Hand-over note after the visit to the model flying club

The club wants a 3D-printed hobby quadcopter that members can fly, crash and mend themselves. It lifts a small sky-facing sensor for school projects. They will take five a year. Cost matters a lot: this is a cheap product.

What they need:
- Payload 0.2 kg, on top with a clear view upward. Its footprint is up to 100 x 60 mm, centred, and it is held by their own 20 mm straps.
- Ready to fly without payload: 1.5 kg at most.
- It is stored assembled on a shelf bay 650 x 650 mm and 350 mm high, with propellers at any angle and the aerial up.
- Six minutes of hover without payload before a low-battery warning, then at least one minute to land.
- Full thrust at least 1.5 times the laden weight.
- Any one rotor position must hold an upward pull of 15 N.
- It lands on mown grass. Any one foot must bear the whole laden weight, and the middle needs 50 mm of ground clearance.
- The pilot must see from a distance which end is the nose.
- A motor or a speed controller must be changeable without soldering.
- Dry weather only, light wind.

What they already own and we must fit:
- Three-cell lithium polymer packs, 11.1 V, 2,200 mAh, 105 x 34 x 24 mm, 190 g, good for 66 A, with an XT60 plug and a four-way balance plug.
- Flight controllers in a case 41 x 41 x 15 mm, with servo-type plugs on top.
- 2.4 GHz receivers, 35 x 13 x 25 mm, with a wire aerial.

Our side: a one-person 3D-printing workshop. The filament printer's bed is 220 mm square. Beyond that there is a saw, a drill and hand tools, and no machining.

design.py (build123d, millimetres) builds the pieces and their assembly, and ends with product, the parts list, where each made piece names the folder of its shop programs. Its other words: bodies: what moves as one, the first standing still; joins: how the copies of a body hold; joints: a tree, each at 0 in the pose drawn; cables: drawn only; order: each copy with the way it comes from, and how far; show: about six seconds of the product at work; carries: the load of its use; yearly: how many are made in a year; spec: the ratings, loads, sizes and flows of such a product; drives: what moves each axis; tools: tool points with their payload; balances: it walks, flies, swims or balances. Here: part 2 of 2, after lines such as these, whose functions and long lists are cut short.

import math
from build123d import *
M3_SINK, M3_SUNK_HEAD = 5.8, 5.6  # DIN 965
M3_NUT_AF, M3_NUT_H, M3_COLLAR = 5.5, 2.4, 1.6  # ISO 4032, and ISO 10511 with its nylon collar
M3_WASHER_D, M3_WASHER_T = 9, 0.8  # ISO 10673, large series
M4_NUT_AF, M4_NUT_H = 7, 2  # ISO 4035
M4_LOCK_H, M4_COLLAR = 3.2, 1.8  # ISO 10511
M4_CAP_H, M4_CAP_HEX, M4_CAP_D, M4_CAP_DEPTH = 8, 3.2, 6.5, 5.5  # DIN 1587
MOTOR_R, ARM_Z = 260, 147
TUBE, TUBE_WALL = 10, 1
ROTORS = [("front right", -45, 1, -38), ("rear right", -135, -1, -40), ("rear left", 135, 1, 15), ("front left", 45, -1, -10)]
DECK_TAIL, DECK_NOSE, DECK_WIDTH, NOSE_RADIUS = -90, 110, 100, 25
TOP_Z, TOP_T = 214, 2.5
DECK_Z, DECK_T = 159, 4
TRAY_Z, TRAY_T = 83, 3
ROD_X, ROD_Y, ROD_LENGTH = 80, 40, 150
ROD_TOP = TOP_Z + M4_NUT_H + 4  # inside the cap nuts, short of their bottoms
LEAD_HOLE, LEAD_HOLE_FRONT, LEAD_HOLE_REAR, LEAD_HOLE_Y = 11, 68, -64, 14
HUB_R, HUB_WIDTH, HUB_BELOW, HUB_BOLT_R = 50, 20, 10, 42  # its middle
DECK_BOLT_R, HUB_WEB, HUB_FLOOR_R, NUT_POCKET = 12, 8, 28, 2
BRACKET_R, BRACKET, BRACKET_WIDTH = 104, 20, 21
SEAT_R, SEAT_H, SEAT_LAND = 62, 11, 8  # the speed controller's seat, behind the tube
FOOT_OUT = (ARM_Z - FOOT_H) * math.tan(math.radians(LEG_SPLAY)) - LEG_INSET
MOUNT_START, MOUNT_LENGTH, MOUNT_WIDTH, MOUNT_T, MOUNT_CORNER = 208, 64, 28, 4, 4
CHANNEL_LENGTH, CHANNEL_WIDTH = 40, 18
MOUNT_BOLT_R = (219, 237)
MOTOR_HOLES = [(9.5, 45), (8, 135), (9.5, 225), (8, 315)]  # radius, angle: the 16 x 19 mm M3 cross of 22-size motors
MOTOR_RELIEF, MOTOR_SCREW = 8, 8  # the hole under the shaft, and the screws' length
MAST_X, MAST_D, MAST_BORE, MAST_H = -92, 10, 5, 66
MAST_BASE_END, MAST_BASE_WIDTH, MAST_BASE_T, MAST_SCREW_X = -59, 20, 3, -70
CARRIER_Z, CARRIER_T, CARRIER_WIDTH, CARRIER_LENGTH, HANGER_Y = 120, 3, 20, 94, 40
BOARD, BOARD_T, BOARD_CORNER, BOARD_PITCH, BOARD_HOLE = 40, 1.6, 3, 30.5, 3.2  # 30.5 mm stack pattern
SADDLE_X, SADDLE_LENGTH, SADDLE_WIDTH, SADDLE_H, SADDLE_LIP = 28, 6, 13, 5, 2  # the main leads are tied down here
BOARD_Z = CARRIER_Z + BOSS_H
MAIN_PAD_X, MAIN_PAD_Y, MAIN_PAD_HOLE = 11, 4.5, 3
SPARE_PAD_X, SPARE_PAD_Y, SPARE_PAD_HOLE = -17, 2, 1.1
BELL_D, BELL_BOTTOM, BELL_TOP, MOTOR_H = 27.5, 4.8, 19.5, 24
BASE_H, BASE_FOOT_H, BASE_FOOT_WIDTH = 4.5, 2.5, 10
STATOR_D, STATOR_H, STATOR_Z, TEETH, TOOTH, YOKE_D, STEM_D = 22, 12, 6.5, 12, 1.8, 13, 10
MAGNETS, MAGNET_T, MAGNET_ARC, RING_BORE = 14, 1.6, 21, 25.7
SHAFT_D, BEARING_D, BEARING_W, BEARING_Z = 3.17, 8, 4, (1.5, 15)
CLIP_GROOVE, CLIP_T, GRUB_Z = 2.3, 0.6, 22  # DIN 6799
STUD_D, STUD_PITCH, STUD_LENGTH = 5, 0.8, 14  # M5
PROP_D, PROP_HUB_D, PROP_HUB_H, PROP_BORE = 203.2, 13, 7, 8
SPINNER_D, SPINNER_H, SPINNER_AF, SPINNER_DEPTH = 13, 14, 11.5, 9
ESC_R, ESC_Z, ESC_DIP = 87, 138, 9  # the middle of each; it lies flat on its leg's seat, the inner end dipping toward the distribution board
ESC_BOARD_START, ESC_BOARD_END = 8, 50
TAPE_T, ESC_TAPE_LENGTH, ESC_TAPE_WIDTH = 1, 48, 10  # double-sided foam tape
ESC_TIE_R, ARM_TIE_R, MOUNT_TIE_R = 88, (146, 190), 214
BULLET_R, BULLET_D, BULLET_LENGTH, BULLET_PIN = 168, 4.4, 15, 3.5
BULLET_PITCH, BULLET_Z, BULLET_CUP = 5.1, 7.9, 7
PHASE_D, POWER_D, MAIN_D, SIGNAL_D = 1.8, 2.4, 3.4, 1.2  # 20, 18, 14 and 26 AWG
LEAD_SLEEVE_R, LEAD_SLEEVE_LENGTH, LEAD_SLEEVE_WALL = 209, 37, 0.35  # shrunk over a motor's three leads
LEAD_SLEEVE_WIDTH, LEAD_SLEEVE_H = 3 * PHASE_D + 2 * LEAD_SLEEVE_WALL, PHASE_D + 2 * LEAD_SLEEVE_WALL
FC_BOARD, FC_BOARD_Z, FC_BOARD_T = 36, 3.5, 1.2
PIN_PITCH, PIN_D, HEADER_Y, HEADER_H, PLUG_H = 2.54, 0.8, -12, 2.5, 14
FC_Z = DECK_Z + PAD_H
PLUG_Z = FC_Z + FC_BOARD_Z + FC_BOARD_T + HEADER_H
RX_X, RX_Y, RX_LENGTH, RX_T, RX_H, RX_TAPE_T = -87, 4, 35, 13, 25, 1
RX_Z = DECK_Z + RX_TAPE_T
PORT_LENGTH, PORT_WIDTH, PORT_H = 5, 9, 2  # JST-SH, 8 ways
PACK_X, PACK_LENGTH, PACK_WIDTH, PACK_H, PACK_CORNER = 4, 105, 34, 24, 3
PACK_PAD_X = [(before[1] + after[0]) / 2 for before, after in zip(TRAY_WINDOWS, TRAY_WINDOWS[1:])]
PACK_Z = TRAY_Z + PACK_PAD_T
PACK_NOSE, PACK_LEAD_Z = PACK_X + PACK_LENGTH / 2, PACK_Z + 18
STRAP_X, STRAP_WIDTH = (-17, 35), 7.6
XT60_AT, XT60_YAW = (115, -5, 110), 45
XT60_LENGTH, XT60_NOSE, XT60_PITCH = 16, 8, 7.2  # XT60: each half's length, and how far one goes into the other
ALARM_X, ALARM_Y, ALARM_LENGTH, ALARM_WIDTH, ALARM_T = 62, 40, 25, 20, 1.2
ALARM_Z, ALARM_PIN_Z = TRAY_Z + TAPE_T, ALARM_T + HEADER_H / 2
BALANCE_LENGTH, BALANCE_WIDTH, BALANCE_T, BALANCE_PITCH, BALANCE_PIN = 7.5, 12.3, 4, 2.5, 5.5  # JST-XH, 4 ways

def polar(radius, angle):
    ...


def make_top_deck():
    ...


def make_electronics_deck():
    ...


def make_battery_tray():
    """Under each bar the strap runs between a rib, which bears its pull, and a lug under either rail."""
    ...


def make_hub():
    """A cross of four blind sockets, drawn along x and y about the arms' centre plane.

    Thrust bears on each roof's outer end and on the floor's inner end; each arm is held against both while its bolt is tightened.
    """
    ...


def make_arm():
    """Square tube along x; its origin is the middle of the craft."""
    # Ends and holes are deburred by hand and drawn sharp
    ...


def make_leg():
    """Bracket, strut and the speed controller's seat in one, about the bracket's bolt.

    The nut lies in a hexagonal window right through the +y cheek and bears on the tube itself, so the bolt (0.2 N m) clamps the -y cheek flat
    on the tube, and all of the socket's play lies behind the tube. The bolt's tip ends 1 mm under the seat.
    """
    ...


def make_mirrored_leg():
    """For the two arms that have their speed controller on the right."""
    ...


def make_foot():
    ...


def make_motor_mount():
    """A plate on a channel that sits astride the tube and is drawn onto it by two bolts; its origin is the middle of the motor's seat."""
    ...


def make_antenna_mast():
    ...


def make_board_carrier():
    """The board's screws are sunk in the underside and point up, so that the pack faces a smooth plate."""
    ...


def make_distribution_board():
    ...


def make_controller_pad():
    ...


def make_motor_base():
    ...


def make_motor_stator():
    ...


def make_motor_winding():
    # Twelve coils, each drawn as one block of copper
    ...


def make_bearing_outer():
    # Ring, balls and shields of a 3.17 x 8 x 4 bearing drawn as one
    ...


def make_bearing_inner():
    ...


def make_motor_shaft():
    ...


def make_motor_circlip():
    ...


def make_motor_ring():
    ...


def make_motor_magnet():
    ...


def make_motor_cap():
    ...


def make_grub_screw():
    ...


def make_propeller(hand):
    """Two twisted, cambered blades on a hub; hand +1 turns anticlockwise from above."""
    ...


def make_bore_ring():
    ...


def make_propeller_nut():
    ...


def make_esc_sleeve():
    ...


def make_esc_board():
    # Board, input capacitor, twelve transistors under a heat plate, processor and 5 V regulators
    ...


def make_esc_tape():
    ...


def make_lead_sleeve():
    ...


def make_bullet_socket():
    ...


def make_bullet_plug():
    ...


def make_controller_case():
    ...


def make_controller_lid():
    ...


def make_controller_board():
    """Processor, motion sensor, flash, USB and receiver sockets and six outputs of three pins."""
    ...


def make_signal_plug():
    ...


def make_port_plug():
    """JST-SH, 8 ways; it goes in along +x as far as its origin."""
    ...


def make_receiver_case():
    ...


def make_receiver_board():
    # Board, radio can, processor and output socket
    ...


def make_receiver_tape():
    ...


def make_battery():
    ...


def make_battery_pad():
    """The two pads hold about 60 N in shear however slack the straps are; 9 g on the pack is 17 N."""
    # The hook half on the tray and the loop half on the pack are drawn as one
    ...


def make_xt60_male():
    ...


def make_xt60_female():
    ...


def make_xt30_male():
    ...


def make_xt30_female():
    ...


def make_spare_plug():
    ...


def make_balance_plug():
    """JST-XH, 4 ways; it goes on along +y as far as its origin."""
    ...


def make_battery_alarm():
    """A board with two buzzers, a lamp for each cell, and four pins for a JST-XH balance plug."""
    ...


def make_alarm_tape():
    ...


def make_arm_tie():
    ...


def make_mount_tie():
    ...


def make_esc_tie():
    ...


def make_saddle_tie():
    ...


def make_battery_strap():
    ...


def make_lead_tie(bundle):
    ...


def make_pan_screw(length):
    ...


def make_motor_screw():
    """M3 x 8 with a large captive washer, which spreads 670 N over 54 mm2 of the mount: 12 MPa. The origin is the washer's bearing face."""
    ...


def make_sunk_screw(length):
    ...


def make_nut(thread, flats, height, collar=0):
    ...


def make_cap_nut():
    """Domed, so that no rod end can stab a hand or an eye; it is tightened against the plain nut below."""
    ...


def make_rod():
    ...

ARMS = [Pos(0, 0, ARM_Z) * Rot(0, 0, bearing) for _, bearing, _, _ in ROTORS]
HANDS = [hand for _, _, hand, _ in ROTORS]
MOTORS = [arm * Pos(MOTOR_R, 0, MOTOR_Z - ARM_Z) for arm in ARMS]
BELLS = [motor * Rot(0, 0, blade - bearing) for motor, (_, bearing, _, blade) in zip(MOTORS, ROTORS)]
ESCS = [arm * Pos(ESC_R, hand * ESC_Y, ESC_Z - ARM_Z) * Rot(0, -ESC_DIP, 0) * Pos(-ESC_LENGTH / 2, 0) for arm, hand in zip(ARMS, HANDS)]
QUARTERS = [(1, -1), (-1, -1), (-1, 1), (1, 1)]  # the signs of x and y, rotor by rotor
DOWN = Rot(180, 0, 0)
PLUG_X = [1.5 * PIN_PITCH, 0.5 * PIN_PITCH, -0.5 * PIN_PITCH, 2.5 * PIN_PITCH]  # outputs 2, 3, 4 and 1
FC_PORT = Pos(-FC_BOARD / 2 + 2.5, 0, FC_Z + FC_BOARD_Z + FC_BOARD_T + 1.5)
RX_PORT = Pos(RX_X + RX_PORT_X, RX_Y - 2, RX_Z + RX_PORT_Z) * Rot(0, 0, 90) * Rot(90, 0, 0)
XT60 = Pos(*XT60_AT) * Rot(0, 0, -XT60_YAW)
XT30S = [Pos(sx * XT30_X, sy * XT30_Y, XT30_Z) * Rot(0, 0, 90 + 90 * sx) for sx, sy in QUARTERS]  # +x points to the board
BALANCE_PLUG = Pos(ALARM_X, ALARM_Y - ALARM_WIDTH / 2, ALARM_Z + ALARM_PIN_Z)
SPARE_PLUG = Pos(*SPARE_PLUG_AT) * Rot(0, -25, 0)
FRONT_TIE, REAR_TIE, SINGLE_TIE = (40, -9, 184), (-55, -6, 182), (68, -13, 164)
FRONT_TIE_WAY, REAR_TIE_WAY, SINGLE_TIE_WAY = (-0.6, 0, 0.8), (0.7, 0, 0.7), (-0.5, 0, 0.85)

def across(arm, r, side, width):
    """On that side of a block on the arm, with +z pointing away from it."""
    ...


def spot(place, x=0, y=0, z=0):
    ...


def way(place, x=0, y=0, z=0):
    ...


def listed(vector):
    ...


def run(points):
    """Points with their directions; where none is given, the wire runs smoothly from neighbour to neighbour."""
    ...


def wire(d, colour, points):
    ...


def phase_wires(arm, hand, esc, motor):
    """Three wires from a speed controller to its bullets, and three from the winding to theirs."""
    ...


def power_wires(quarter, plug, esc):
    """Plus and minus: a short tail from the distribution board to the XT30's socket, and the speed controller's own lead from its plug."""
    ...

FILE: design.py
def signal_wires(quarter, esc, plug_x):
    """Ground, 5 V and signal, bundled together from a speed controller up through the deck and down into their plug."""
    at = lambda x, y, z: (quarter[0] * x, quarter[1] * y, z)
    front, arch = quarter[0] > 0, 206 - 1.5 * quarter[1]
    hole, side = abs(LEAD_HOLE_FRONT if front else LEAD_HOLE_REAR), Vector(0, 1.3 * quarter[1], 0)
    route = [(spot(esc, ESC_BOARD_START, 0, 9.4), way(esc, -1)), (spot(esc, -1, 0, 9.4), way(esc, -1)), (at(48.5, 22.5, 142.5), at(0, -1, 0)),
             (at(56, 15, 144.5), at(1, -0.2, 0.3)), (at(hole + 1, LEAD_HOLE_Y, DECK_Z - DECK_T), at(0.25, 0, 1))]
    if front:
        route += [(SINGLE_TIE, SINGLE_TIE_WAY) if quarter[1] < 0 else (at(66, 11, 164), (-0.6, -0.4, 0.7)), (Vector(54, -6 + 4 * quarter[1], 170.5), (-1, -0.2, 0.55)),
                  (Vector(FRONT_TIE) + side, FRONT_TIE_WAY), (Vector(19, HEADER_Y + 1, arch) + side, (-1, 0, 0.35))]
    else:
        route += [(Vector(-63.5, -3 + 9 * quarter[1], 168), (0.25, -0.35 * quarter[1] - 0.15, 1)), (Vector(REAR_TIE) + side, REAR_TIE_WAY), (Vector(-36, -8, 193) + side, (1, -0.1, 0.55)),
                  (Vector(-14, HEADER_Y + 1, arch) + side, (1, 0, 0.3))]
    route, wires = run(route), []
    for k, colour in enumerate(("black", "red", "white")):
        normal, points = Vector(0, 0, 1), []
        up, aside = polar(0.6 * SIGNAL_D, 120 * (k - 1) * quarter[0])
        for place, heading in reversed(route):
            normal = (normal - heading * normal.dot(heading)).normalized()
            points.insert(0, (place + normal * up + heading.cross(normal) * aside, heading))
        wires.append(wire(SIGNAL_D, colour, [*points, ((plug_x, HEADER_Y + (k - 1) * PIN_PITCH, PLUG_Z + PLUG_H), (0, 0, -1))]))
    return wires


def main_wires():
    """From the distribution board over the saddle to the plug, and from the battery round a loop to the plug's other half."""
    tail, along, tied_z, wires = XT60_LENGTH - XT60_NOSE, way(XT60, 1), CARRIER_Z + SADDLE_H + MAIN_D / 2, []
    for colour, side, bend, rise in (("red", -1, 13, 8), ("black", 1, 16, 14)):
        pole, pad_y = side * XT60_PITCH / 2, side * MAIN_PAD_Y
        wires.append(wire(MAIN_D, colour, [((MAIN_PAD_X, pad_y, BOARD_Z + BOARD_T), (1, 0, 0.6)), *[((SADDLE_X + end * SADDLE_LENGTH / 2, pad_y, tied_z), (1, 0, 0)) for end in (-1, 1)],
                                           ((80, 9 + 2 * side, XT60_AT[2] + 1 - side), (1, 0.25, -0.05)), (spot(XT60, -XT60_LENGTH, pole), along)]))
        centre, sweep = spot(XT60, tail + 1, pole - bend), 180 - XT60_YAW
        turn = []
        for angle in range(0, sweep + 1, sweep // 5):
            share = math.pi * angle / sweep
            slope = -rise / 2 * math.sin(share) * 180 / (sweep * bend)
            turn.append((centre + Vector(*polar(bend, angle - 90), rise * (1 + math.cos(share)) / 2), (*polar(1, angle), slope)))
        wires.append(wire(MAIN_D, colour, [((PACK_NOSE, -9 - 2.5 * side, PACK_LEAD_Z), (1, 0, 0)), ((88, -25 - 1.5 * side, XT60_AT[2] + rise - 2), (1, -0.35, 0.35)), *turn, (spot(XT60, tail, pole), -along)]))
    return wires


def small_wires():
    """Receiver lead, aerial, spare outlet, and the battery's balance lead to the alarm."""
    wires = [wire(2.2, "brown", [(spot(RX_PORT, -PORT_LENGTH), (0, -1, 0)), ((-76, -15, 168), (0.7, -0.55, -0.6)), ((-62, -21.5, 162), (1, 0, 0)), ((-42, -12, 167), (1, 0.7, 0.5)), (spot(FC_PORT, -PORT_LENGTH), (1, 0, 0))]),
             wire(1, "grey", [((MAST_X, 0, RX_Z + 21), (0, 0, 1)), ((MAST_X - 1, 0, TOP_Z), (0, 0, 1)), ((MAST_X, 0, TOP_Z + MAST_H), (0, 0, 1)), ((MAST_X + 4, 0, 312), (0.25, 0, 1))])]
    for colour, pole in (("red", -1), ("black", 1)):
        wires.append(wire(1.4, colour, [((SPARE_PAD_X, pole * SPARE_PAD_Y, BOARD_Z + BOARD_T), (-1, 0, 1)), ((-32, -9 + 1.3 * pole, 131), (-1, -0.8, 0)), (spot(SPARE_PLUG, 0, 1.25 * pole), way(SPARE_PLUG, 0, 0, -1))]))
    for k, colour in enumerate(("black", "blue", "yellow", "red")):
        pin_x = (1.5 - k) * BALANCE_PITCH
        wires.append(wire(SIGNAL_D, colour, [((PACK_NOSE, 3 + 1.5 * k, PACK_LEAD_Z), (1, 0, 0)), ((ALARM_X + 4 + 0.6 * pin_x, 7 + 1.2 * k, PACK_Z + 9), (0, 0.5, -1)),
                                             (spot(BALANCE_PLUG, pin_x, -BALANCE_LENGTH), (0, 1, 0))]))
    return wires


# ---------------------------------------------------------------- order of assembly

def copies(name, count, k=0):
    """The names of the k-th set of count copies."""
    return [f"{name}-{k * count + n + 1}" for n in range(count)]


def put(names, source, travel):
    return {"put": [names] if isinstance(names, str) else names, "from": listed(Vector(source)), "travel": travel}


def tied(names):
    return {"put": [names] if isinstance(names, str) else names, "in_place": "tied"}


def stator_copies(k):
    return [f"Motor {name}-{k + 1}" for name in ("base", "stator", "winding")] + copies("Bearing outer ring", 2, k)


def bell_copies(k):
    return [CAP_NAMES[k], *[f"Motor {name}-{k + 1}" for name in ("ring", "shaft", "circlip", "grub screw")]] + copies("Motor magnet", MAGNETS, k) + copies("Bearing inner ring", 2, k)


LEG_NAMES = ["Leg-1", "Mirrored leg-1", "Leg-2", "Mirrored leg-2"]
MOUNT_NAMES = ["Front mount-1", "Rear mount-1", "Rear mount-2", "Front mount-2"]
MOUNT_TIE_NAMES = ["Front mount tie-1", "Rear mount tie-1", "Rear mount tie-2", "Front mount tie-2"]
PROP_NAMES = ["Propeller CCW-1", "Propeller CW-1", "Propeller CCW-2", "Propeller CW-2"]
CAP_NAMES = ["Motor cap RH-1", "Motor cap LH-1", "Motor cap RH-2", "Motor cap LH-2"]  # the clockwise rotors have left-hand threads, so that drag tightens every nut
SPINNER_NAMES = ["Propeller nut RH-1", "Propeller nut LH-1", "Propeller nut RH-2", "Propeller nut LH-2"]
UP, BELOW = (0, 0, 1), (0, 0, -1)


def assembly_order():
    steps = [{"put": ["Hub-1"]}]
    for k, (arm, hand) in enumerate(zip(ARMS, HANDS)):
        n, left = k + 1, way(arm, 0, 1)
        steps += [put(f"Arm-{n}", way(arm, 1), 45), put(f"Hub bolt-{n}", left * -hand, 30), put(f"Hub nut-{n}", left * hand, 10),
                  {"group": f"leg {n}", "steps": [{"put": [f"Foot-{n}"]}, put(LEG_NAMES[k], UP, 15)]},
                  put(f"@leg {n}", way(arm, 1), 200), put(f"Leg nut-{n}", left * hand, 10), put(f"Leg bolt-{n}", left * -hand, 25),
                  {"group": f"drive {n}", "steps": [{"put": [MOUNT_NAMES[k]]}, put(stator_copies(k) + bell_copies(k), UP, 15), put(copies("Motor screw", 4, k), BELOW, 25)]},
                  put(f"@drive {n}", UP, 20), put(copies("Mount bolt", 2, k), -left, 30), put(copies("Mount nut", 2, k), left, 12)]
    for k, (arm, hand) in enumerate(zip(ARMS, HANDS)):
        n, aside = k + 1, way(arm, 0, hand)
        steps += [put(f"ESC tape-{n}", aside, 10), put([f"ESC sleeve-{n}", f"ESC board-{n}"], aside, 12), tied(f"ESC tie-{n}"), put(f"Lead sleeve-{n}", UP, 10)]
        for b in range(3 * k + 1, 3 * k + 4):
            steps += [{"group": f"bullet {b}", "steps": [{"put": [f"Bullet socket-{b}"]}, put(f"Bullet plug-{b}", way(arm, 1), 10)]}, put(f"@bullet {b}", UP, 10)]
        steps += [tied(copies("Arm tie", 2, k)), tied(MOUNT_TIE_NAMES[k])]
    steps += [put("Electronics deck-1", UP, 15), put(copies("Deck screw", 4), UP, 30), put(copies("Deck nut", 4), BELOW, 10),
              put(copies("Hanger screw", 2), UP, 55), put(copies("Hanger nut", 2, 1), BELOW, 50), put(copies("Hanger nut", 2, 0), BELOW, 20),
              # The bare board gets all its leads on the bench, each with its plug on; nothing is soldered on the craft
              {"group": "power", "steps": [{"put": ["Board carrier-1"]}, put("Distribution board-1", UP, 10), put(copies("Board screw", 4), BELOW, 15), put(copies("Board nut", 4), UP, 10),
                                           tied("Saddle tie-1")]},
              put("@power", BELOW, 25), put(copies("Hanger lock nut", 2), BELOW, 12), put("Spare plug-1", BELOW, 20), put("XT60 male-1", (1, 0, 0), 20),
              put(copies("XT30 female", 4), BELOW, 25), *[put(name, way(plug, -1), 8) for name, plug in zip(copies("XT30 male", 4), XT30S)]]
    # The plain nuts spin freely along the rods, and are set against a gauge cut from the arms' tube; the four lock nuts go on last, with the rods held by the deck
    for n in range(1, 5):
        steps += [{"group": f"rod {n}", "steps": [{"put": [f"Rod-{n}"]}, put(f"Rod nut-{4 + n}", UP, 110), put(f"Rod nut-{12 + n}", UP, 60)]}, put(f"@rod {n}", UP, 110)]
    steps += [put(copies("Rod nut", 4, 4), BELOW, 100), put(copies("Rod nut", 4, 2), BELOW, 35),
              {"group": "tray", "steps": [{"put": ["Battery tray-1"]}, put(copies("Battery pad", 2), UP, 10), put("Alarm tape-1", UP, 10), put("Battery alarm-1", UP, 15)]},
              put("@tray", BELOW, 45), put(copies("Rod lock nut", 4), BELOW, 28),
              put("Controller pad-1", UP, 20), put(["Controller case-1", "Controller lid-1", "Controller board-1"], UP, 20), put("Receiver tape-1", UP, 10),
              put(["Receiver case-1", "Receiver board-1"], UP, 20), *[put(name, UP, 15) for name in copies("Signal plug", 4)], put("Port plug-1", (-1, 0, 0), 10), put("Port plug-2", (0, -1, 0), 10),
              tied([*copies("Bundle tie", 2), "Lead tie-1"]),
              {"group": "top", "steps": [{"put": ["Top deck-1"]}, put("Antenna mast-1", UP, 10), put("Mast screw-1", UP, 15), put("Mast nut-1", BELOW, 10)]},
              put("@top", UP, 62), put(copies("Rod nut", 4, 0), UP, 56), put(copies("Rod cap nut", 4), UP, 20),
              {"put": ["Battery-1"], "path": [[0, 0, 3], [-160, 0, 0]]}, tied(copies("Battery strap", 2)), put("Balance plug-1", (0, -1, 0), 6),
              put(copies("Bore ring", 4), UP, 20), put(PROP_NAMES, UP, 20), put(SPINNER_NAMES, UP, 12),
              # The pack is plugged in last, so that no motor can start while its propeller is fitted
              put("XT60 female-1", way(XT60, 1), 12)]
    return steps


if __name__ == "__main__":
    arm_tube, leg, mirrored_leg, foot, mount = make_arm(), make_leg(), make_mirrored_leg(), make_foot(), make_motor_mount()
    base, stator, winding, shaft, circlip = make_motor_base(), make_motor_stator(), make_motor_winding(), make_motor_shaft(), make_motor_circlip()
    outer_ring, inner_ring, ring, magnet, cap, grub = make_bearing_outer(), make_bearing_inner(), make_motor_ring(), make_motor_magnet(), make_motor_cap(), make_grub_screw()
    ccw, cw, bore_ring, spinner = make_propeller(1), make_propeller(-1), make_bore_ring(), make_propeller_nut()
    sleeve, esc_board, bullet_socket, bullet_plug = make_esc_sleeve(), make_esc_board(), make_bullet_socket(), make_bullet_plug()
    signal_plug, port_plug, xt30_male, xt30_female = make_signal_plug(), make_port_plug(), make_xt30_male(), make_xt30_female()
    esc_tape, lead_sleeve, battery_pad = make_esc_tape(), make_lead_sleeve(), make_battery_pad()
    arm_tie, mount_tie, esc_tie, strap, bundle_tie = make_arm_tie(), make_mount_tie(), make_esc_tie(), make_battery_strap(), make_lead_tie(5.4)
    motor_screw, m3x12, m3x20, m3x25 = make_motor_screw(), make_pan_screw(12), make_pan_screw(20), make_pan_screw(25)
    sunk12, sunk25, sunk50 = make_sunk_screw(12), make_sunk_screw(25), make_sunk_screw(50)
    m3_nut, lock_nut = make_nut(3, M3_NUT_AF, M3_NUT_H), make_nut(3, M3_NUT_AF, M3_NUT_H, M3_COLLAR)
    m4_nut, m4_lock_nut, rod = make_nut(4, M4_NUT_AF, M4_NUT_H), make_nut(4, M4_NUT_AF, M4_LOCK_H, M4_COLLAR), make_rod()
    cap_nut = make_cap_nut()

    sides = list(zip(ARMS, HANDS))
    rods = [(sx * ROD_X, sy * ROD_Y) for sx, sy in QUARTERS]
    board_holes = [(sx * BOARD_PITCH / 2, sy * BOARD_PITCH / 2) for sx, sy in QUARTERS]
    rod_nuts = [Pos(0, 0, z) for z in (TOP_Z, DECK_Z, TRAY_Z)] + [Pos(0, 0, z) * DOWN for z in (TOP_Z - TOP_T, DECK_Z - DECK_T)]
    deck_bolts = [Rot(0, 0, 90 * k) * Pos(DECK_BOLT_R, 0) for k in range(4)]
    bullets = [arm * Pos(BULLET_R, k * BULLET_PITCH, BULLET_Z) * Rot(0, 90, 0) for arm in ARMS for k in (-1, 0, 1)]
    mount_ties = [motor * Pos(MOUNT_TIE_R - MOTOR_R, 0) * Rot(0, 0, turn) for motor, turn in zip(MOTORS, (0, 0, 180, 180))]
    lead_ties = [Plane(at, (0, 1, 0), heading).location
                 for at, heading in ((FRONT_TIE, FRONT_TIE_WAY), (REAR_TIE, REAR_TIE_WAY), (SINGLE_TIE, SINGLE_TIE_WAY))]
    sunk = (M3_SINK - M3_SUNK_HEAD) / 2

    assembly = Compound(children=[
        Pos(0, 0, ARM_Z) * Rot(0, 0, 45) * make_hub(),  # Hub-1
        Pos(0, 0, DECK_Z) * make_electronics_deck(),  # Electronics deck-1
        Pos(0, 0, TOP_Z) * make_top_deck(),  # Top deck-1
        Pos(0, 0, TRAY_Z) * make_battery_tray(),  # Battery tray-1
        Pos(MAST_X, 0, TOP_Z) * make_antenna_mast(),  # Antenna mast-1
        Pos(0, 0, CARRIER_Z) * make_board_carrier(),  # Board carrier-1
        Pos(0, 0, BOARD_Z) * make_distribution_board(),  # Distribution board-1
        Pos(0, 0, DECK_Z) * make_controller_pad(),  # Controller pad-1
        *[arm * arm_tube for arm in ARMS],  # Arm
        *[ARMS[k] * Pos(BRACKET_R, 0) * leg for k in (0, 2)],  # Leg
        *[ARMS[k] * Pos(BRACKET_R, 0) * mirrored_leg for k in (1, 3)],  # Mirrored leg
        *[arm * Pos(BRACKET_R + FOOT_OUT, 0, -ARM_Z) * foot for arm in ARMS],  # Foot
        *[MOTORS[k] * mount for k in (0, 3)],  # Front mount
        *[MOTORS[k] * mount for k in (1, 2)],  # Rear mount
        *[motor * base for motor in MOTORS],  # Motor base
        *[motor * stator for motor in MOTORS],  # Motor stator
        *[motor * winding for motor in MOTORS],  # Motor winding
        *[motor * Pos(0, 0, z) * outer_ring for motor in MOTORS for z in BEARING_Z],  # Bearing outer ring
        *[bell * Pos(0, 0, z) * inner_ring for bell in BELLS for z in BEARING_Z],  # Bearing inner ring
        *[bell * shaft for bell in BELLS],  # Motor shaft
        *[bell * Pos(0, 0, BEARING_Z[0]) * circlip for bell in BELLS],  # Motor circlip
        *[bell * ring for bell in BELLS],  # Motor ring
        *[bell * Rot(0, 0, k * 360 / MAGNETS) * magnet for bell in BELLS for k in range(MAGNETS)],  # Motor magnet
        *[BELLS[k] * cap for k in (0, 2)],  # Motor cap RH
        *[BELLS[k] * cap for k in (1, 3)],  # Motor cap LH
        *[bell * Pos(SHAFT_D / 2 + 3, 0, GRUB_Z) * Rot(0, 90, 0) * grub for bell in BELLS],  # Motor grub screw
        *[bell * Pos(0, 0, MOTOR_H) * bore_ring for bell in BELLS],  # Bore ring
        *[BELLS[k] * Pos(0, 0, MOTOR_H) * ccw for k in (0, 2)],  # Propeller CCW
        *[BELLS[k] * Pos(0, 0, MOTOR_H) * cw for k in (1, 3)],  # Propeller CW
        *[BELLS[k] * Pos(0, 0, MOTOR_H + PROP_HUB_H) * spinner for k in (0, 2)],  # Propeller nut RH
        *[BELLS[k] * Pos(0, 0, MOTOR_H + PROP_HUB_H) * spinner for k in (1, 3)],  # Propeller nut LH
        *[esc * sleeve for esc in ESCS],  # ESC sleeve
        *[esc * Rot(90 - 90 * hand, 0, 0) * esc_board for esc, hand in zip(ESCS, HANDS)],  # ESC board
        *[arm * Pos(ESC_R, hand * (BRACKET_WIDTH + TAPE_T) / 2, (SEAT_H - BRACKET) / 2) * esc_tape for arm, hand in sides],  # ESC tape
        *[motor * Pos(LEAD_SLEEVE_R - MOTOR_R, 0, LEAD_SLEEVE_H / 2) * lead_sleeve for motor in MOTORS],  # Lead sleeve
        *[place * bullet_socket for place in bullets],  # Bullet socket
        *[place * bullet_plug for place in bullets],  # Bullet plug
        Pos(0, 0, FC_Z) * make_controller_case(),  # Controller case-1
        Pos(0, 0, FC_Z) * make_controller_lid(),  # Controller lid-1
        Pos(0, 0, FC_Z + FC_BOARD_Z + FC_BOARD_T) * make_controller_board(),  # Controller board-1
        *[Pos(x, HEADER_Y, PLUG_Z) * signal_plug for x in PLUG_X],  # Signal plug
        *[place * port_plug for place in (FC_PORT, RX_PORT)],  # Port plug
        Pos(DECK_TAIL + 10, RX_Y, DECK_Z) * make_receiver_tape(),  # Receiver tape-1
        Pos(RX_X, RX_Y, RX_Z) * make_receiver_case(),  # Receiver case-1
        Pos(RX_X, RX_Y, RX_Z) * make_receiver_board(),  # Receiver board-1
        *[Pos(x, 0, TRAY_Z) * battery_pad for x in PACK_PAD_X],  # Battery pad
        Pos(PACK_X, 0, PACK_Z) * make_battery(),  # Battery-1
        Pos(ALARM_X, ALARM_Y, TRAY_Z) * make_alarm_tape(),  # Alarm tape-1
        Pos(ALARM_X, ALARM_Y, ALARM_Z) * make_battery_alarm(),  # Battery alarm-1
        XT60 * Rot(90, 0, 0) * make_xt60_male(),  # XT60 male-1
        XT60 * Rot(90, 0, 0) * make_xt60_female(),  # XT60 female-1
        *[place * DOWN * xt30_male for place in XT30S],  # XT30 male
        *[place * DOWN * xt30_female for place in XT30S],  # XT30 female
        SPARE_PLUG * make_spare_plug(),  # Spare plug-1
        BALANCE_PLUG * make_balance_plug(),  # Balance plug-1
        *[Pos(x, 0, TRAY_Z) * strap for x in STRAP_X],  # Battery strap
        *[arm * Pos(r, 0) * Rot(0, 0, 90 - 90 * hand) * arm_tie for arm, hand in sides for r in ARM_TIE_R],  # Arm tie
        *[arm * Pos(ESC_TIE_R, 0) * Rot(0, 0, 90 - 90 * hand) * esc_tie for arm, hand in sides],  # ESC tie
        *[mount_ties[k] * mount_tie for k in (0, 3)],  # Front mount tie
        *[mount_ties[k] * mount_tie for k in (1, 2)],  # Rear mount tie
        *[place * bundle_tie for place in lead_ties[:2]],  # Bundle tie
        lead_ties[2] * make_lead_tie(2.8),  # Lead tie-1
        Pos(SADDLE_X, 0, CARRIER_Z) * make_saddle_tie(),  # Saddle tie-1
        *[Pos(x, y, ROD_TOP) * rod for x, y in rods],  # Rod
        *[Pos(x, y) * level * m4_nut for level in rod_nuts for x, y in rods],  # Rod nut
        *[Pos(x, y, TRAY_Z - TRAY_T) * DOWN * m4_lock_nut for x, y in rods],  # Rod lock nut
        *[Pos(x, y, TOP_Z + M4_NUT_H) * cap_nut for x, y in rods],  # Rod cap nut
        *[across(arm, HUB_BOLT_R, -hand, HUB_WIDTH) * m3x25 for arm, hand in sides],  # Hub bolt
        *[across(arm, HUB_BOLT_R, hand, HUB_WIDTH) * lock_nut for arm, hand in sides],  # Hub nut
        *[across(arm, BRACKET_R, -hand, BRACKET_WIDTH) * m3x20 for arm, hand in sides],  # Leg bolt
        *[across(arm, BRACKET_R, hand, TUBE) * lock_nut for arm, hand in sides],  # Leg nut
        *[across(arm, r, -1, CHANNEL_WIDTH) * m3x25 for arm in ARMS for r in MOUNT_BOLT_R],  # Mount bolt
        *[across(arm, r, 1, CHANNEL_WIDTH) * lock_nut for arm in ARMS for r in MOUNT_BOLT_R],  # Mount nut
        *[motor * Pos(*polar(*hole), -MOUNT_T) * DOWN * motor_screw for motor in MOTORS for hole in MOTOR_HOLES],  # Motor screw
        *[place * Pos(0, 0, DECK_Z - sunk) * sunk25 for place in deck_bolts],  # Deck screw
        *[place * Pos(0, 0, ARM_Z - HUB_BELOW + NUT_POCKET) * DOWN * lock_nut for place in deck_bolts],  # Deck nut
        *[Pos(0, y, DECK_Z - sunk) * sunk50 for y in (-HANGER_Y, HANGER_Y)],  # Hanger screw
        *[Pos(0, y, z) * m3_nut for z in (CARRIER_Z, DECK_Z - DECK_T - M3_NUT_H) for y in (-HANGER_Y, HANGER_Y)],  # Hanger nut
        *[Pos(0, y, CARRIER_Z - CARRIER_T) * DOWN * lock_nut for y in (-HANGER_Y, HANGER_Y)],  # Hanger lock nut
        *[Pos(x, y, CARRIER_Z - CARRIER_T + sunk) * DOWN * sunk12 for x, y in board_holes],  # Board screw
        *[Pos(x, y, BOARD_Z + BOARD_T) * lock_nut for x, y in board_holes],  # Board nut
        Pos(MAST_SCREW_X, 0, TOP_Z + MAST_BASE_T) * m3x12,  # Mast screw-1
        Pos(MAST_SCREW_X, 0, TOP_Z - TOP_T) * DOWN * lock_nut,  # Mast nut-1
    ])

BLUE, YELLOW = "#3d6ba5 plastic", "#e4da38 plastic"
MOTOR = "brushless outrunner motor 2212, 1000 rpm/V, 11.1 V 10 A, 12 A for a minute"
ESC = "brushless speed controller 30 A, 11.1 V, with linear 5 V 2 A supply and multirotor firmware that keeps running on a low battery"
CONTROLLER = "flight controller CC3D in its case, 5 V, three-axis gyroscope and accelerometer"
RECEIVER = "radio receiver 2.4 GHz, 6 channels, 5 V"


def printed(folder, finish=BLUE):
    return {"folder": folder, "material": "PETG", "finish": finish}


def bought(name, finish, material, grams, **more):
    return {"bought": name, "finish": finish, "material": material, "grams": grams, **more}


def thread(male, d, pitch, x, y, start, end):
    return {"male": male, "d": d, "pitch": pitch, "from": [x, y, start], "to": [x, y, end]}


STUD_THREAD = thread(True, STUD_D, STUD_PITCH, 0, 0, MOTOR_H, MOTOR_H + STUD_LENGTH)
SPINNER_THREAD = thread(False, STUD_D, STUD_PITCH, 0, 0, 0, SPINNER_DEPTH)

product = {
    "name": "3D-printed X quadcopter 520",
    "yearly": 5,
    "pieces": {
        "Hub": printed("hub"),
        "Electronics deck": printed("electronics_deck"),
        "Top deck": printed("top_deck"),
        "Battery tray": printed("battery_tray"),
        "Antenna mast": printed("antenna_mast"),
        "Board carrier": printed("board_carrier"),
        "Leg": printed("leg"),
        "Mirrored leg": printed("mirrored_leg"),
        "Foot": printed("foot"),
        "Front mount": printed("motor_mount", YELLOW),
        "Rear mount": printed("motor_mount"),
        "Arm": {"folder": "arm", "material": "aluminium 6063-T6", "finish": "aluminium"},
        "Distribution board": {"folder": "distribution_board", "material": "FR4", "finish": "#5a1a16 plastic"},
        "Controller pad": {"folder": "controller_pad", "material": "foam", "finish": "black foam"},
        # Two motors are bought with a right-hand stud and two with a left-hand one; they share one name here
        "Motor base": bought(MOTOR, "#17171a paint", "aluminium 6061-T6", 6, threads=[thread(False, 3, 0.5, *polar(*hole), 0, BASE_H) for hole in MOTOR_HOLES]),
        "Motor stator": bought(MOTOR, "steel", "electrical steel M270-35A", 15),
        "Motor winding": bought(MOTOR, "copper", "copper", 10),
        "Bearing outer ring": bought(MOTOR, "steel", "bearing steel 100Cr6", 0.6),
        "Bearing inner ring": bought(MOTOR, "steel", "bearing steel 100Cr6", 0.25),
        "Motor shaft": bought(MOTOR, "steel", "stainless steel 420", 1.4),
        "Motor circlip": bought(MOTOR, "blackened steel", "spring steel", 0.1),
        "Motor ring": bought(MOTOR, "#17171a paint", "mild steel S235", 8.5),
        "Motor magnet": bought(MOTOR, "nickel", "neodymium magnet", 0.62),
        "Motor cap RH": bought(MOTOR, "#17171a paint", "aluminium 6061-T6", 3.6, threads=[STUD_THREAD]),
        "Motor cap LH": bought(MOTOR, "#17171a paint", "aluminium 6061-T6", 3.6, threads=[{**STUD_THREAD, "left": True}]),
        "Motor grub screw": bought(MOTOR, "blackened steel", "steel C45", 0.1),
        "Bore ring": bought("propeller bore ring 8 x 5", "black plastic", "PA6", 0.2),
        "Propeller CCW": bought("propeller 8 x 4.5 in, anticlockwise", "#2747a6 plastic", "PA6-GF30", 7),
        "Propeller CW": bought("propeller 8 x 4.5 in, clockwise", "#2747a6 plastic", "PA6-GF30", 7),
        "Propeller nut RH": bought("propeller spinner nut M5, red anodised", "#8e1216 paint", "aluminium 6061-T6", 2, threads=[SPINNER_THREAD]),
        "Propeller nut LH": bought("propeller spinner nut M5 left-hand, red anodised", "#8e1216 paint", "aluminium 6061-T6", 2, threads=[{**SPINNER_THREAD, "left": True}]),
        "ESC sleeve": bought(ESC, "#e0c92a plastic", "PVC", 2),
        # Each has its flat heat plate toward the seat; the leads of all four are drawn leaving the sleeve alike
        "ESC board": bought(ESC, "green plastic", "FR4", 23),
        "ESC tape": bought("double-sided foam tape 48 x 10 x 1", "black foam", "foam", 0.2),
        "Lead sleeve": bought("heat-shrink sleeve 6 x 37", "black plastic", "polyolefin", 0.3),
        "Bullet socket": bought("bullet connector 3.5 mm, 30 A, socket in shrink sleeve", "#33478a plastic", "brass C360", 0.7),
        "Bullet plug": bought("bullet connector 3.5 mm, 30 A, plug in shrink sleeve", "black plastic", "brass C360", 0.7),
        "Controller case": bought(CONTROLLER, "#40382a plastic", "PC", 4),
        "Controller lid": bought(CONTROLLER, "#40382a plastic", "PC", 3),
        "Controller board": bought(CONTROLLER, "#8a6f55 plastic", "FR4", 8),
        "Signal plug": bought("servo plug, 3 ways, 2.54 mm", "black plastic", "PA6", 0.4),
        "Port plug": bought("plug JST-SH, 8 ways", "#3a3026 plastic", "PA6", 0.2),
        "Receiver tape": bought("self-adhesive hook-and-loop pad 18 x 11", "black fabric", "fabric", 0.2),
        "Receiver case": bought(RECEIVER, "#1b1a1d plastic", "ABS", 5),
        "Receiver board": bought(RECEIVER, "green plastic", "FR4", 6),
        "Battery": bought("lithium polymer battery 3S 11.1 V 2200 mAh 30C", "#141a4a plastic", "lithium polymer cells", 188),
        "Battery pad": bought("self-adhesive hook-and-loop pad 28 x 16", "black fabric", "fabric", 0.4),
        "Battery alarm": bought("low-voltage alarm for a 3S balance plug, 11.1 V, two buzzers, 3.5 V a cell", "black plastic", "FR4", 6),
        "Alarm tape": bought("double-sided foam tape 23 x 18 x 1", "black foam", "foam", 0.2),
        "XT60 male": bought("plug XT60 male, 60 A", "#d6bd3a plastic", "PA6", 3.5),
        "XT60 female": bought("plug XT60 female, 60 A", "#d6bd3a plastic", "PA6", 3.5),
        "XT30 male": bought("plug XT30 male, 15 A", "black plastic", "PA6", 0.8),
        "XT30 female": bought("plug XT30 female, 15 A", "black plastic", "PA6", 0.8),
        "Spare plug": bought("plug JST-RCY, 2 ways, 3 A", "#a3261c plastic", "PA6", 0.5),
        "Balance plug": bought("plug JST-XH, 4 ways", "white plastic", "PA6", 0.4),
        "Battery strap": bought("releasable cable tie 7.6 x 250", "#c9ad25 plastic", "PA6", 3),
        "Arm tie": bought("cable tie 3 x 100", "#2a7fb8 plastic", "PA6", 0.3),
        "ESC tie": bought("cable tie 3.6 x 150", "#e4e1d2 plastic", "PA6", 0.5),
        "Front mount tie": bought("cable tie 3 x 120, yellow", "#dcc41e plastic", "PA6", 0.4),
        "Rear mount tie": bought("cable tie 3 x 120, blue", "#2a7fb8 plastic", "PA6", 0.4),
        "Bundle tie": bought("cable tie 2.5 x 100", "#c9ad25 plastic", "PA6", 0.1),
        "Lead tie": bought("cable tie 2.5 x 60", "#c9ad25 plastic", "PA6", 0.1),
        "Saddle tie": bought("cable tie 3.6 x 100", "black plastic", "PA6", 0.3),
        "Rod": {"bought": f"ROD M4x{ROD_LENGTH}"},
        "Rod nut": {"bought": "ISO4035 M4"},
        "Rod lock nut": {"bought": "ISO10511 M4"},  # under the tray
        "Rod cap nut": bought("domed cap nut DIN 1587 M4", "zinc steel", "cold-heading steel C10C", 1.5, threads=[thread(False, 4, 0.7, 0, 0, 0, M4_CAP_DEPTH)]),
        **{name: {"bought": "ISO7045 M3x25"} for name in ("Hub bolt", "Mount bolt")},
        "Leg bolt": {"bought": "ISO7045 M3x20"},
        **{name: {"bought": "ISO10511 M3"} for name in ("Hub nut", "Leg nut", "Mount nut", "Deck nut", "Mast nut", "Hanger lock nut", "Board nut")},
        "Hanger nut": {"bought": "ISO4032 M3"},
        "Motor screw": bought("pan head screw with large captive washer ISO 10644 M3x8", "zinc steel", "cold-heading steel C10C", 1.1, threads=[thread(True, 3, 0.5, 0, 0, 0, M3_WASHER_T - MOTOR_SCREW)]),
        "Mast screw": {"bought": "ISO7045 M3x12"},
        "Board screw": bought("countersunk screw DIN 965 M3x12", "zinc steel", "cold-heading steel C10C", 0.7, threads=[thread(True, 3, 0.5, 0, 0, -1.3, -12)]),
        "Deck screw": bought("countersunk screw DIN 965 M3x25", "zinc steel", "cold-heading steel C10C", 1.3, threads=[thread(True, 3, 0.5, 0, 0, -1.3, -25)]),
        "Hanger screw": bought("countersunk screw DIN 965 M3x50, class 8.8", "zinc steel", "bolt steel 23MnB4", 2.4, threads=[thread(True, 3, 0.5, 0, 0, -1.3, -50)]),
    },
    "bodies": {"frame": ["Hub-1"], **{f"{name} rotor": bell_copies(k) + [f"Bore ring-{k + 1}", PROP_NAMES[k], SPINNER_NAMES[k]] for k, (name, *_) in enumerate(ROTORS)}},
    # The motor screws and the plain nuts, which have no nylon collar, take a drop of thread locker that is safe on plastics; it isn't listed
    "joins": [
        *[[clamp, f"Arm-{k + 1}", "clamp"] for k in range(4) for clamp in ("Hub-1", MOUNT_NAMES[k])],
        *[[foot, leg, "glue"] for foot, leg in zip(copies("Foot", 4), LEG_NAMES)],
        # Foam pad, speed controllers and alarm are stuck with double-sided tape, and receiver and pack sit on hook-and-loop; all peel off
        *[[tape, held, "glue"] for tape, *pair in zip(copies("ESC tape", 4), LEG_NAMES, copies("ESC sleeve", 4)) for held in pair],
        *[[pad, "Battery tray-1", "glue"] for pad in copies("Battery pad", 2)],
        ["Alarm tape-1", "Battery tray-1", "glue"], ["Battery alarm-1", "Alarm tape-1", "glue"],
        ["Controller pad-1", "Electronics deck-1", "glue"], ["Controller case-1", "Controller pad-1", "glue"],
        ["Receiver tape-1", "Electronics deck-1", "glue"], ["Receiver case-1", "Receiver tape-1", "glue"],
        # Plugs and bullets hold by their contact springs and pull apart by hand
        *[[name, "Controller board-1", "press"] for name in copies("Signal plug", 4)],
        ["Port plug-1", "Controller board-1", "press"], ["Port plug-2", "Receiver board-1", "press"], ["XT60 female-1", "XT60 male-1", "press"],
        ["Balance plug-1", "Battery alarm-1", "press"], *[[f"XT30 female-{n}", f"XT30 male-{n}", "press"] for n in range(1, 5)],
        *[[f"Bullet plug-{n}", f"Bullet socket-{n}", "press"] for n in range(1, 13)],
        # These are nylon cable ties with a ratchet in the head, drawn as closed loops
        *[[strap, held, "tie"] for strap in copies("Battery strap", 2) for held in ("Battery-1", "Battery tray-1")],
        *[[f"ESC tie-{n}", f"{held}-{n}", "tie"] for n in range(1, 5) for held in ("Arm", "ESC sleeve")],
        *[[tie, f"Arm-{k + 1}", "tie"] for k in range(4) for tie in copies("Arm tie", 2, k)],
        *[[tie, held, "tie"] for tie, *pair in zip(MOUNT_TIE_NAMES, MOUNT_NAMES, copies("Lead sleeve", 4)) for held in pair],
        ["Saddle tie-1", "Board carrier-1", "tie"],
    ],

    "joints": [{"name": name, "type": "hinge", "on": "frame", "moves": f"{name} rotor", "at": listed(spot(motor, 0, 0, STATOR_Z + STATOR_H / 2)), "axis": [0, 0, 1]}
               for (name, *_), motor in zip(ROTORS, MOTORS)],
    # Direct drive: 1000 rpm/V is 9.5 mN m an ampere; 10 A rated, 12 A peak, 11 100 rpm unloaded.
    # With its propeller a rotor gives 3.3 N at 6850 rpm in a hover, for 3.8 A from the pack, and 6.6 N at 9700 rpm flat out, for 10.7 A.
    "drives": [{"joint": name, "by": [f"Motor stator-{k + 1}", f"Motor ring-{k + 1}"], "rated": 0.09, "peak": 0.11, "speed": 66600, "brake": False} for k, (name, *_) in enumerate(ROTORS)],
    "tools": [{"on": "Top deck-1", "at": [0, 0, TOP_Z], "payload_kg": 0.2}],
    "carries": [{"on": ["Top deck-1"], "newtons": 2}],
    "balances": True,
    # Rail 11.1 V, 48 A peak: battery (66 A) - 14 AWG - XT60 (60 A; pulling it is the hard stop) - 14 AWG - distribution board.
    #   Board - 18 AWG pairs, 12 A each, through XT30 plugs (15 A) - four 30 A speed controllers - three 20 AWG phase wires with bullets - each motor.
    #   Board - 2 A fuse - spare JST outlet; power lamp on the board. Flight power has no fuse, since one that opened would stop all four rotors.
    # Cell taps, 30 mA: battery - four-wire balance lead - JST-XH plug - low-voltage alarm.
    # Rail 5 V, 2 A: the speed controllers' linear regulators, in parallel - signal leads - flight controller (0.1 A) - six-core lead - receiver (0.05 A).
    # Signals: aerial - receiver - four channels - flight controller with its gyroscope and accelerometer - outputs 1 to 4 - speed controllers.
    # No brakes or encoders: the speed controllers sense back-EMF. They stop on disarm or a lost signal, never on a low battery.
    # The alarm sounds when any cell falls to 3.5 V: after about 7 minutes of hover, with a fifth of the charge, or nearly 2 minutes, left to land on.
    # Like every flight pack, this one has no protection chip: the alarm guards it against deep discharge, and it is charged off the craft through its balance lead.
    # The six-core receiver lead is drawn as one cord
    "cables": [
        *main_wires(),
        *[lead for branch in zip(QUARTERS, XT30S, ESCS) for lead in power_wires(*branch)],
        *[lead for drive in zip(ARMS, HANDS, ESCS, MOTORS) for lead in phase_wires(*drive)],
        *[lead for output in zip(QUARTERS, ESCS, PLUG_X) for lead in signal_wires(*output)],
        *small_wires(),
    ],
    # Bullets, plugs and sleeves come soldered, crimped or shrunk on their leads and hang on them; here each is put on its own
    "order": assembly_order(),
    "show": [{"move": {name: 360 * hand * turn for (name, _, hand, _), turn in zip(ROTORS, turns)}, "seconds": 1.5, "steady": True}
             for turns in ((1, 1, 1, 1), (5, 5, 5, 5), (8, 10, 10, 8), (13, 13, 15, 11))],
    "spec": {
        "grams": 1170,
        "volts": 11.1,
        "watts": 530,  # the peak, for seconds and in the propellers' wash; a hover takes 170 W
        # A little over twice a rotor's full thrust
        "loads": [{"on": name, "newtons": 15, "way": [0, 0, 1], "at": listed(spot(motor))} for name, motor in zip(MOUNT_NAMES, MOTORS)],
    },
}
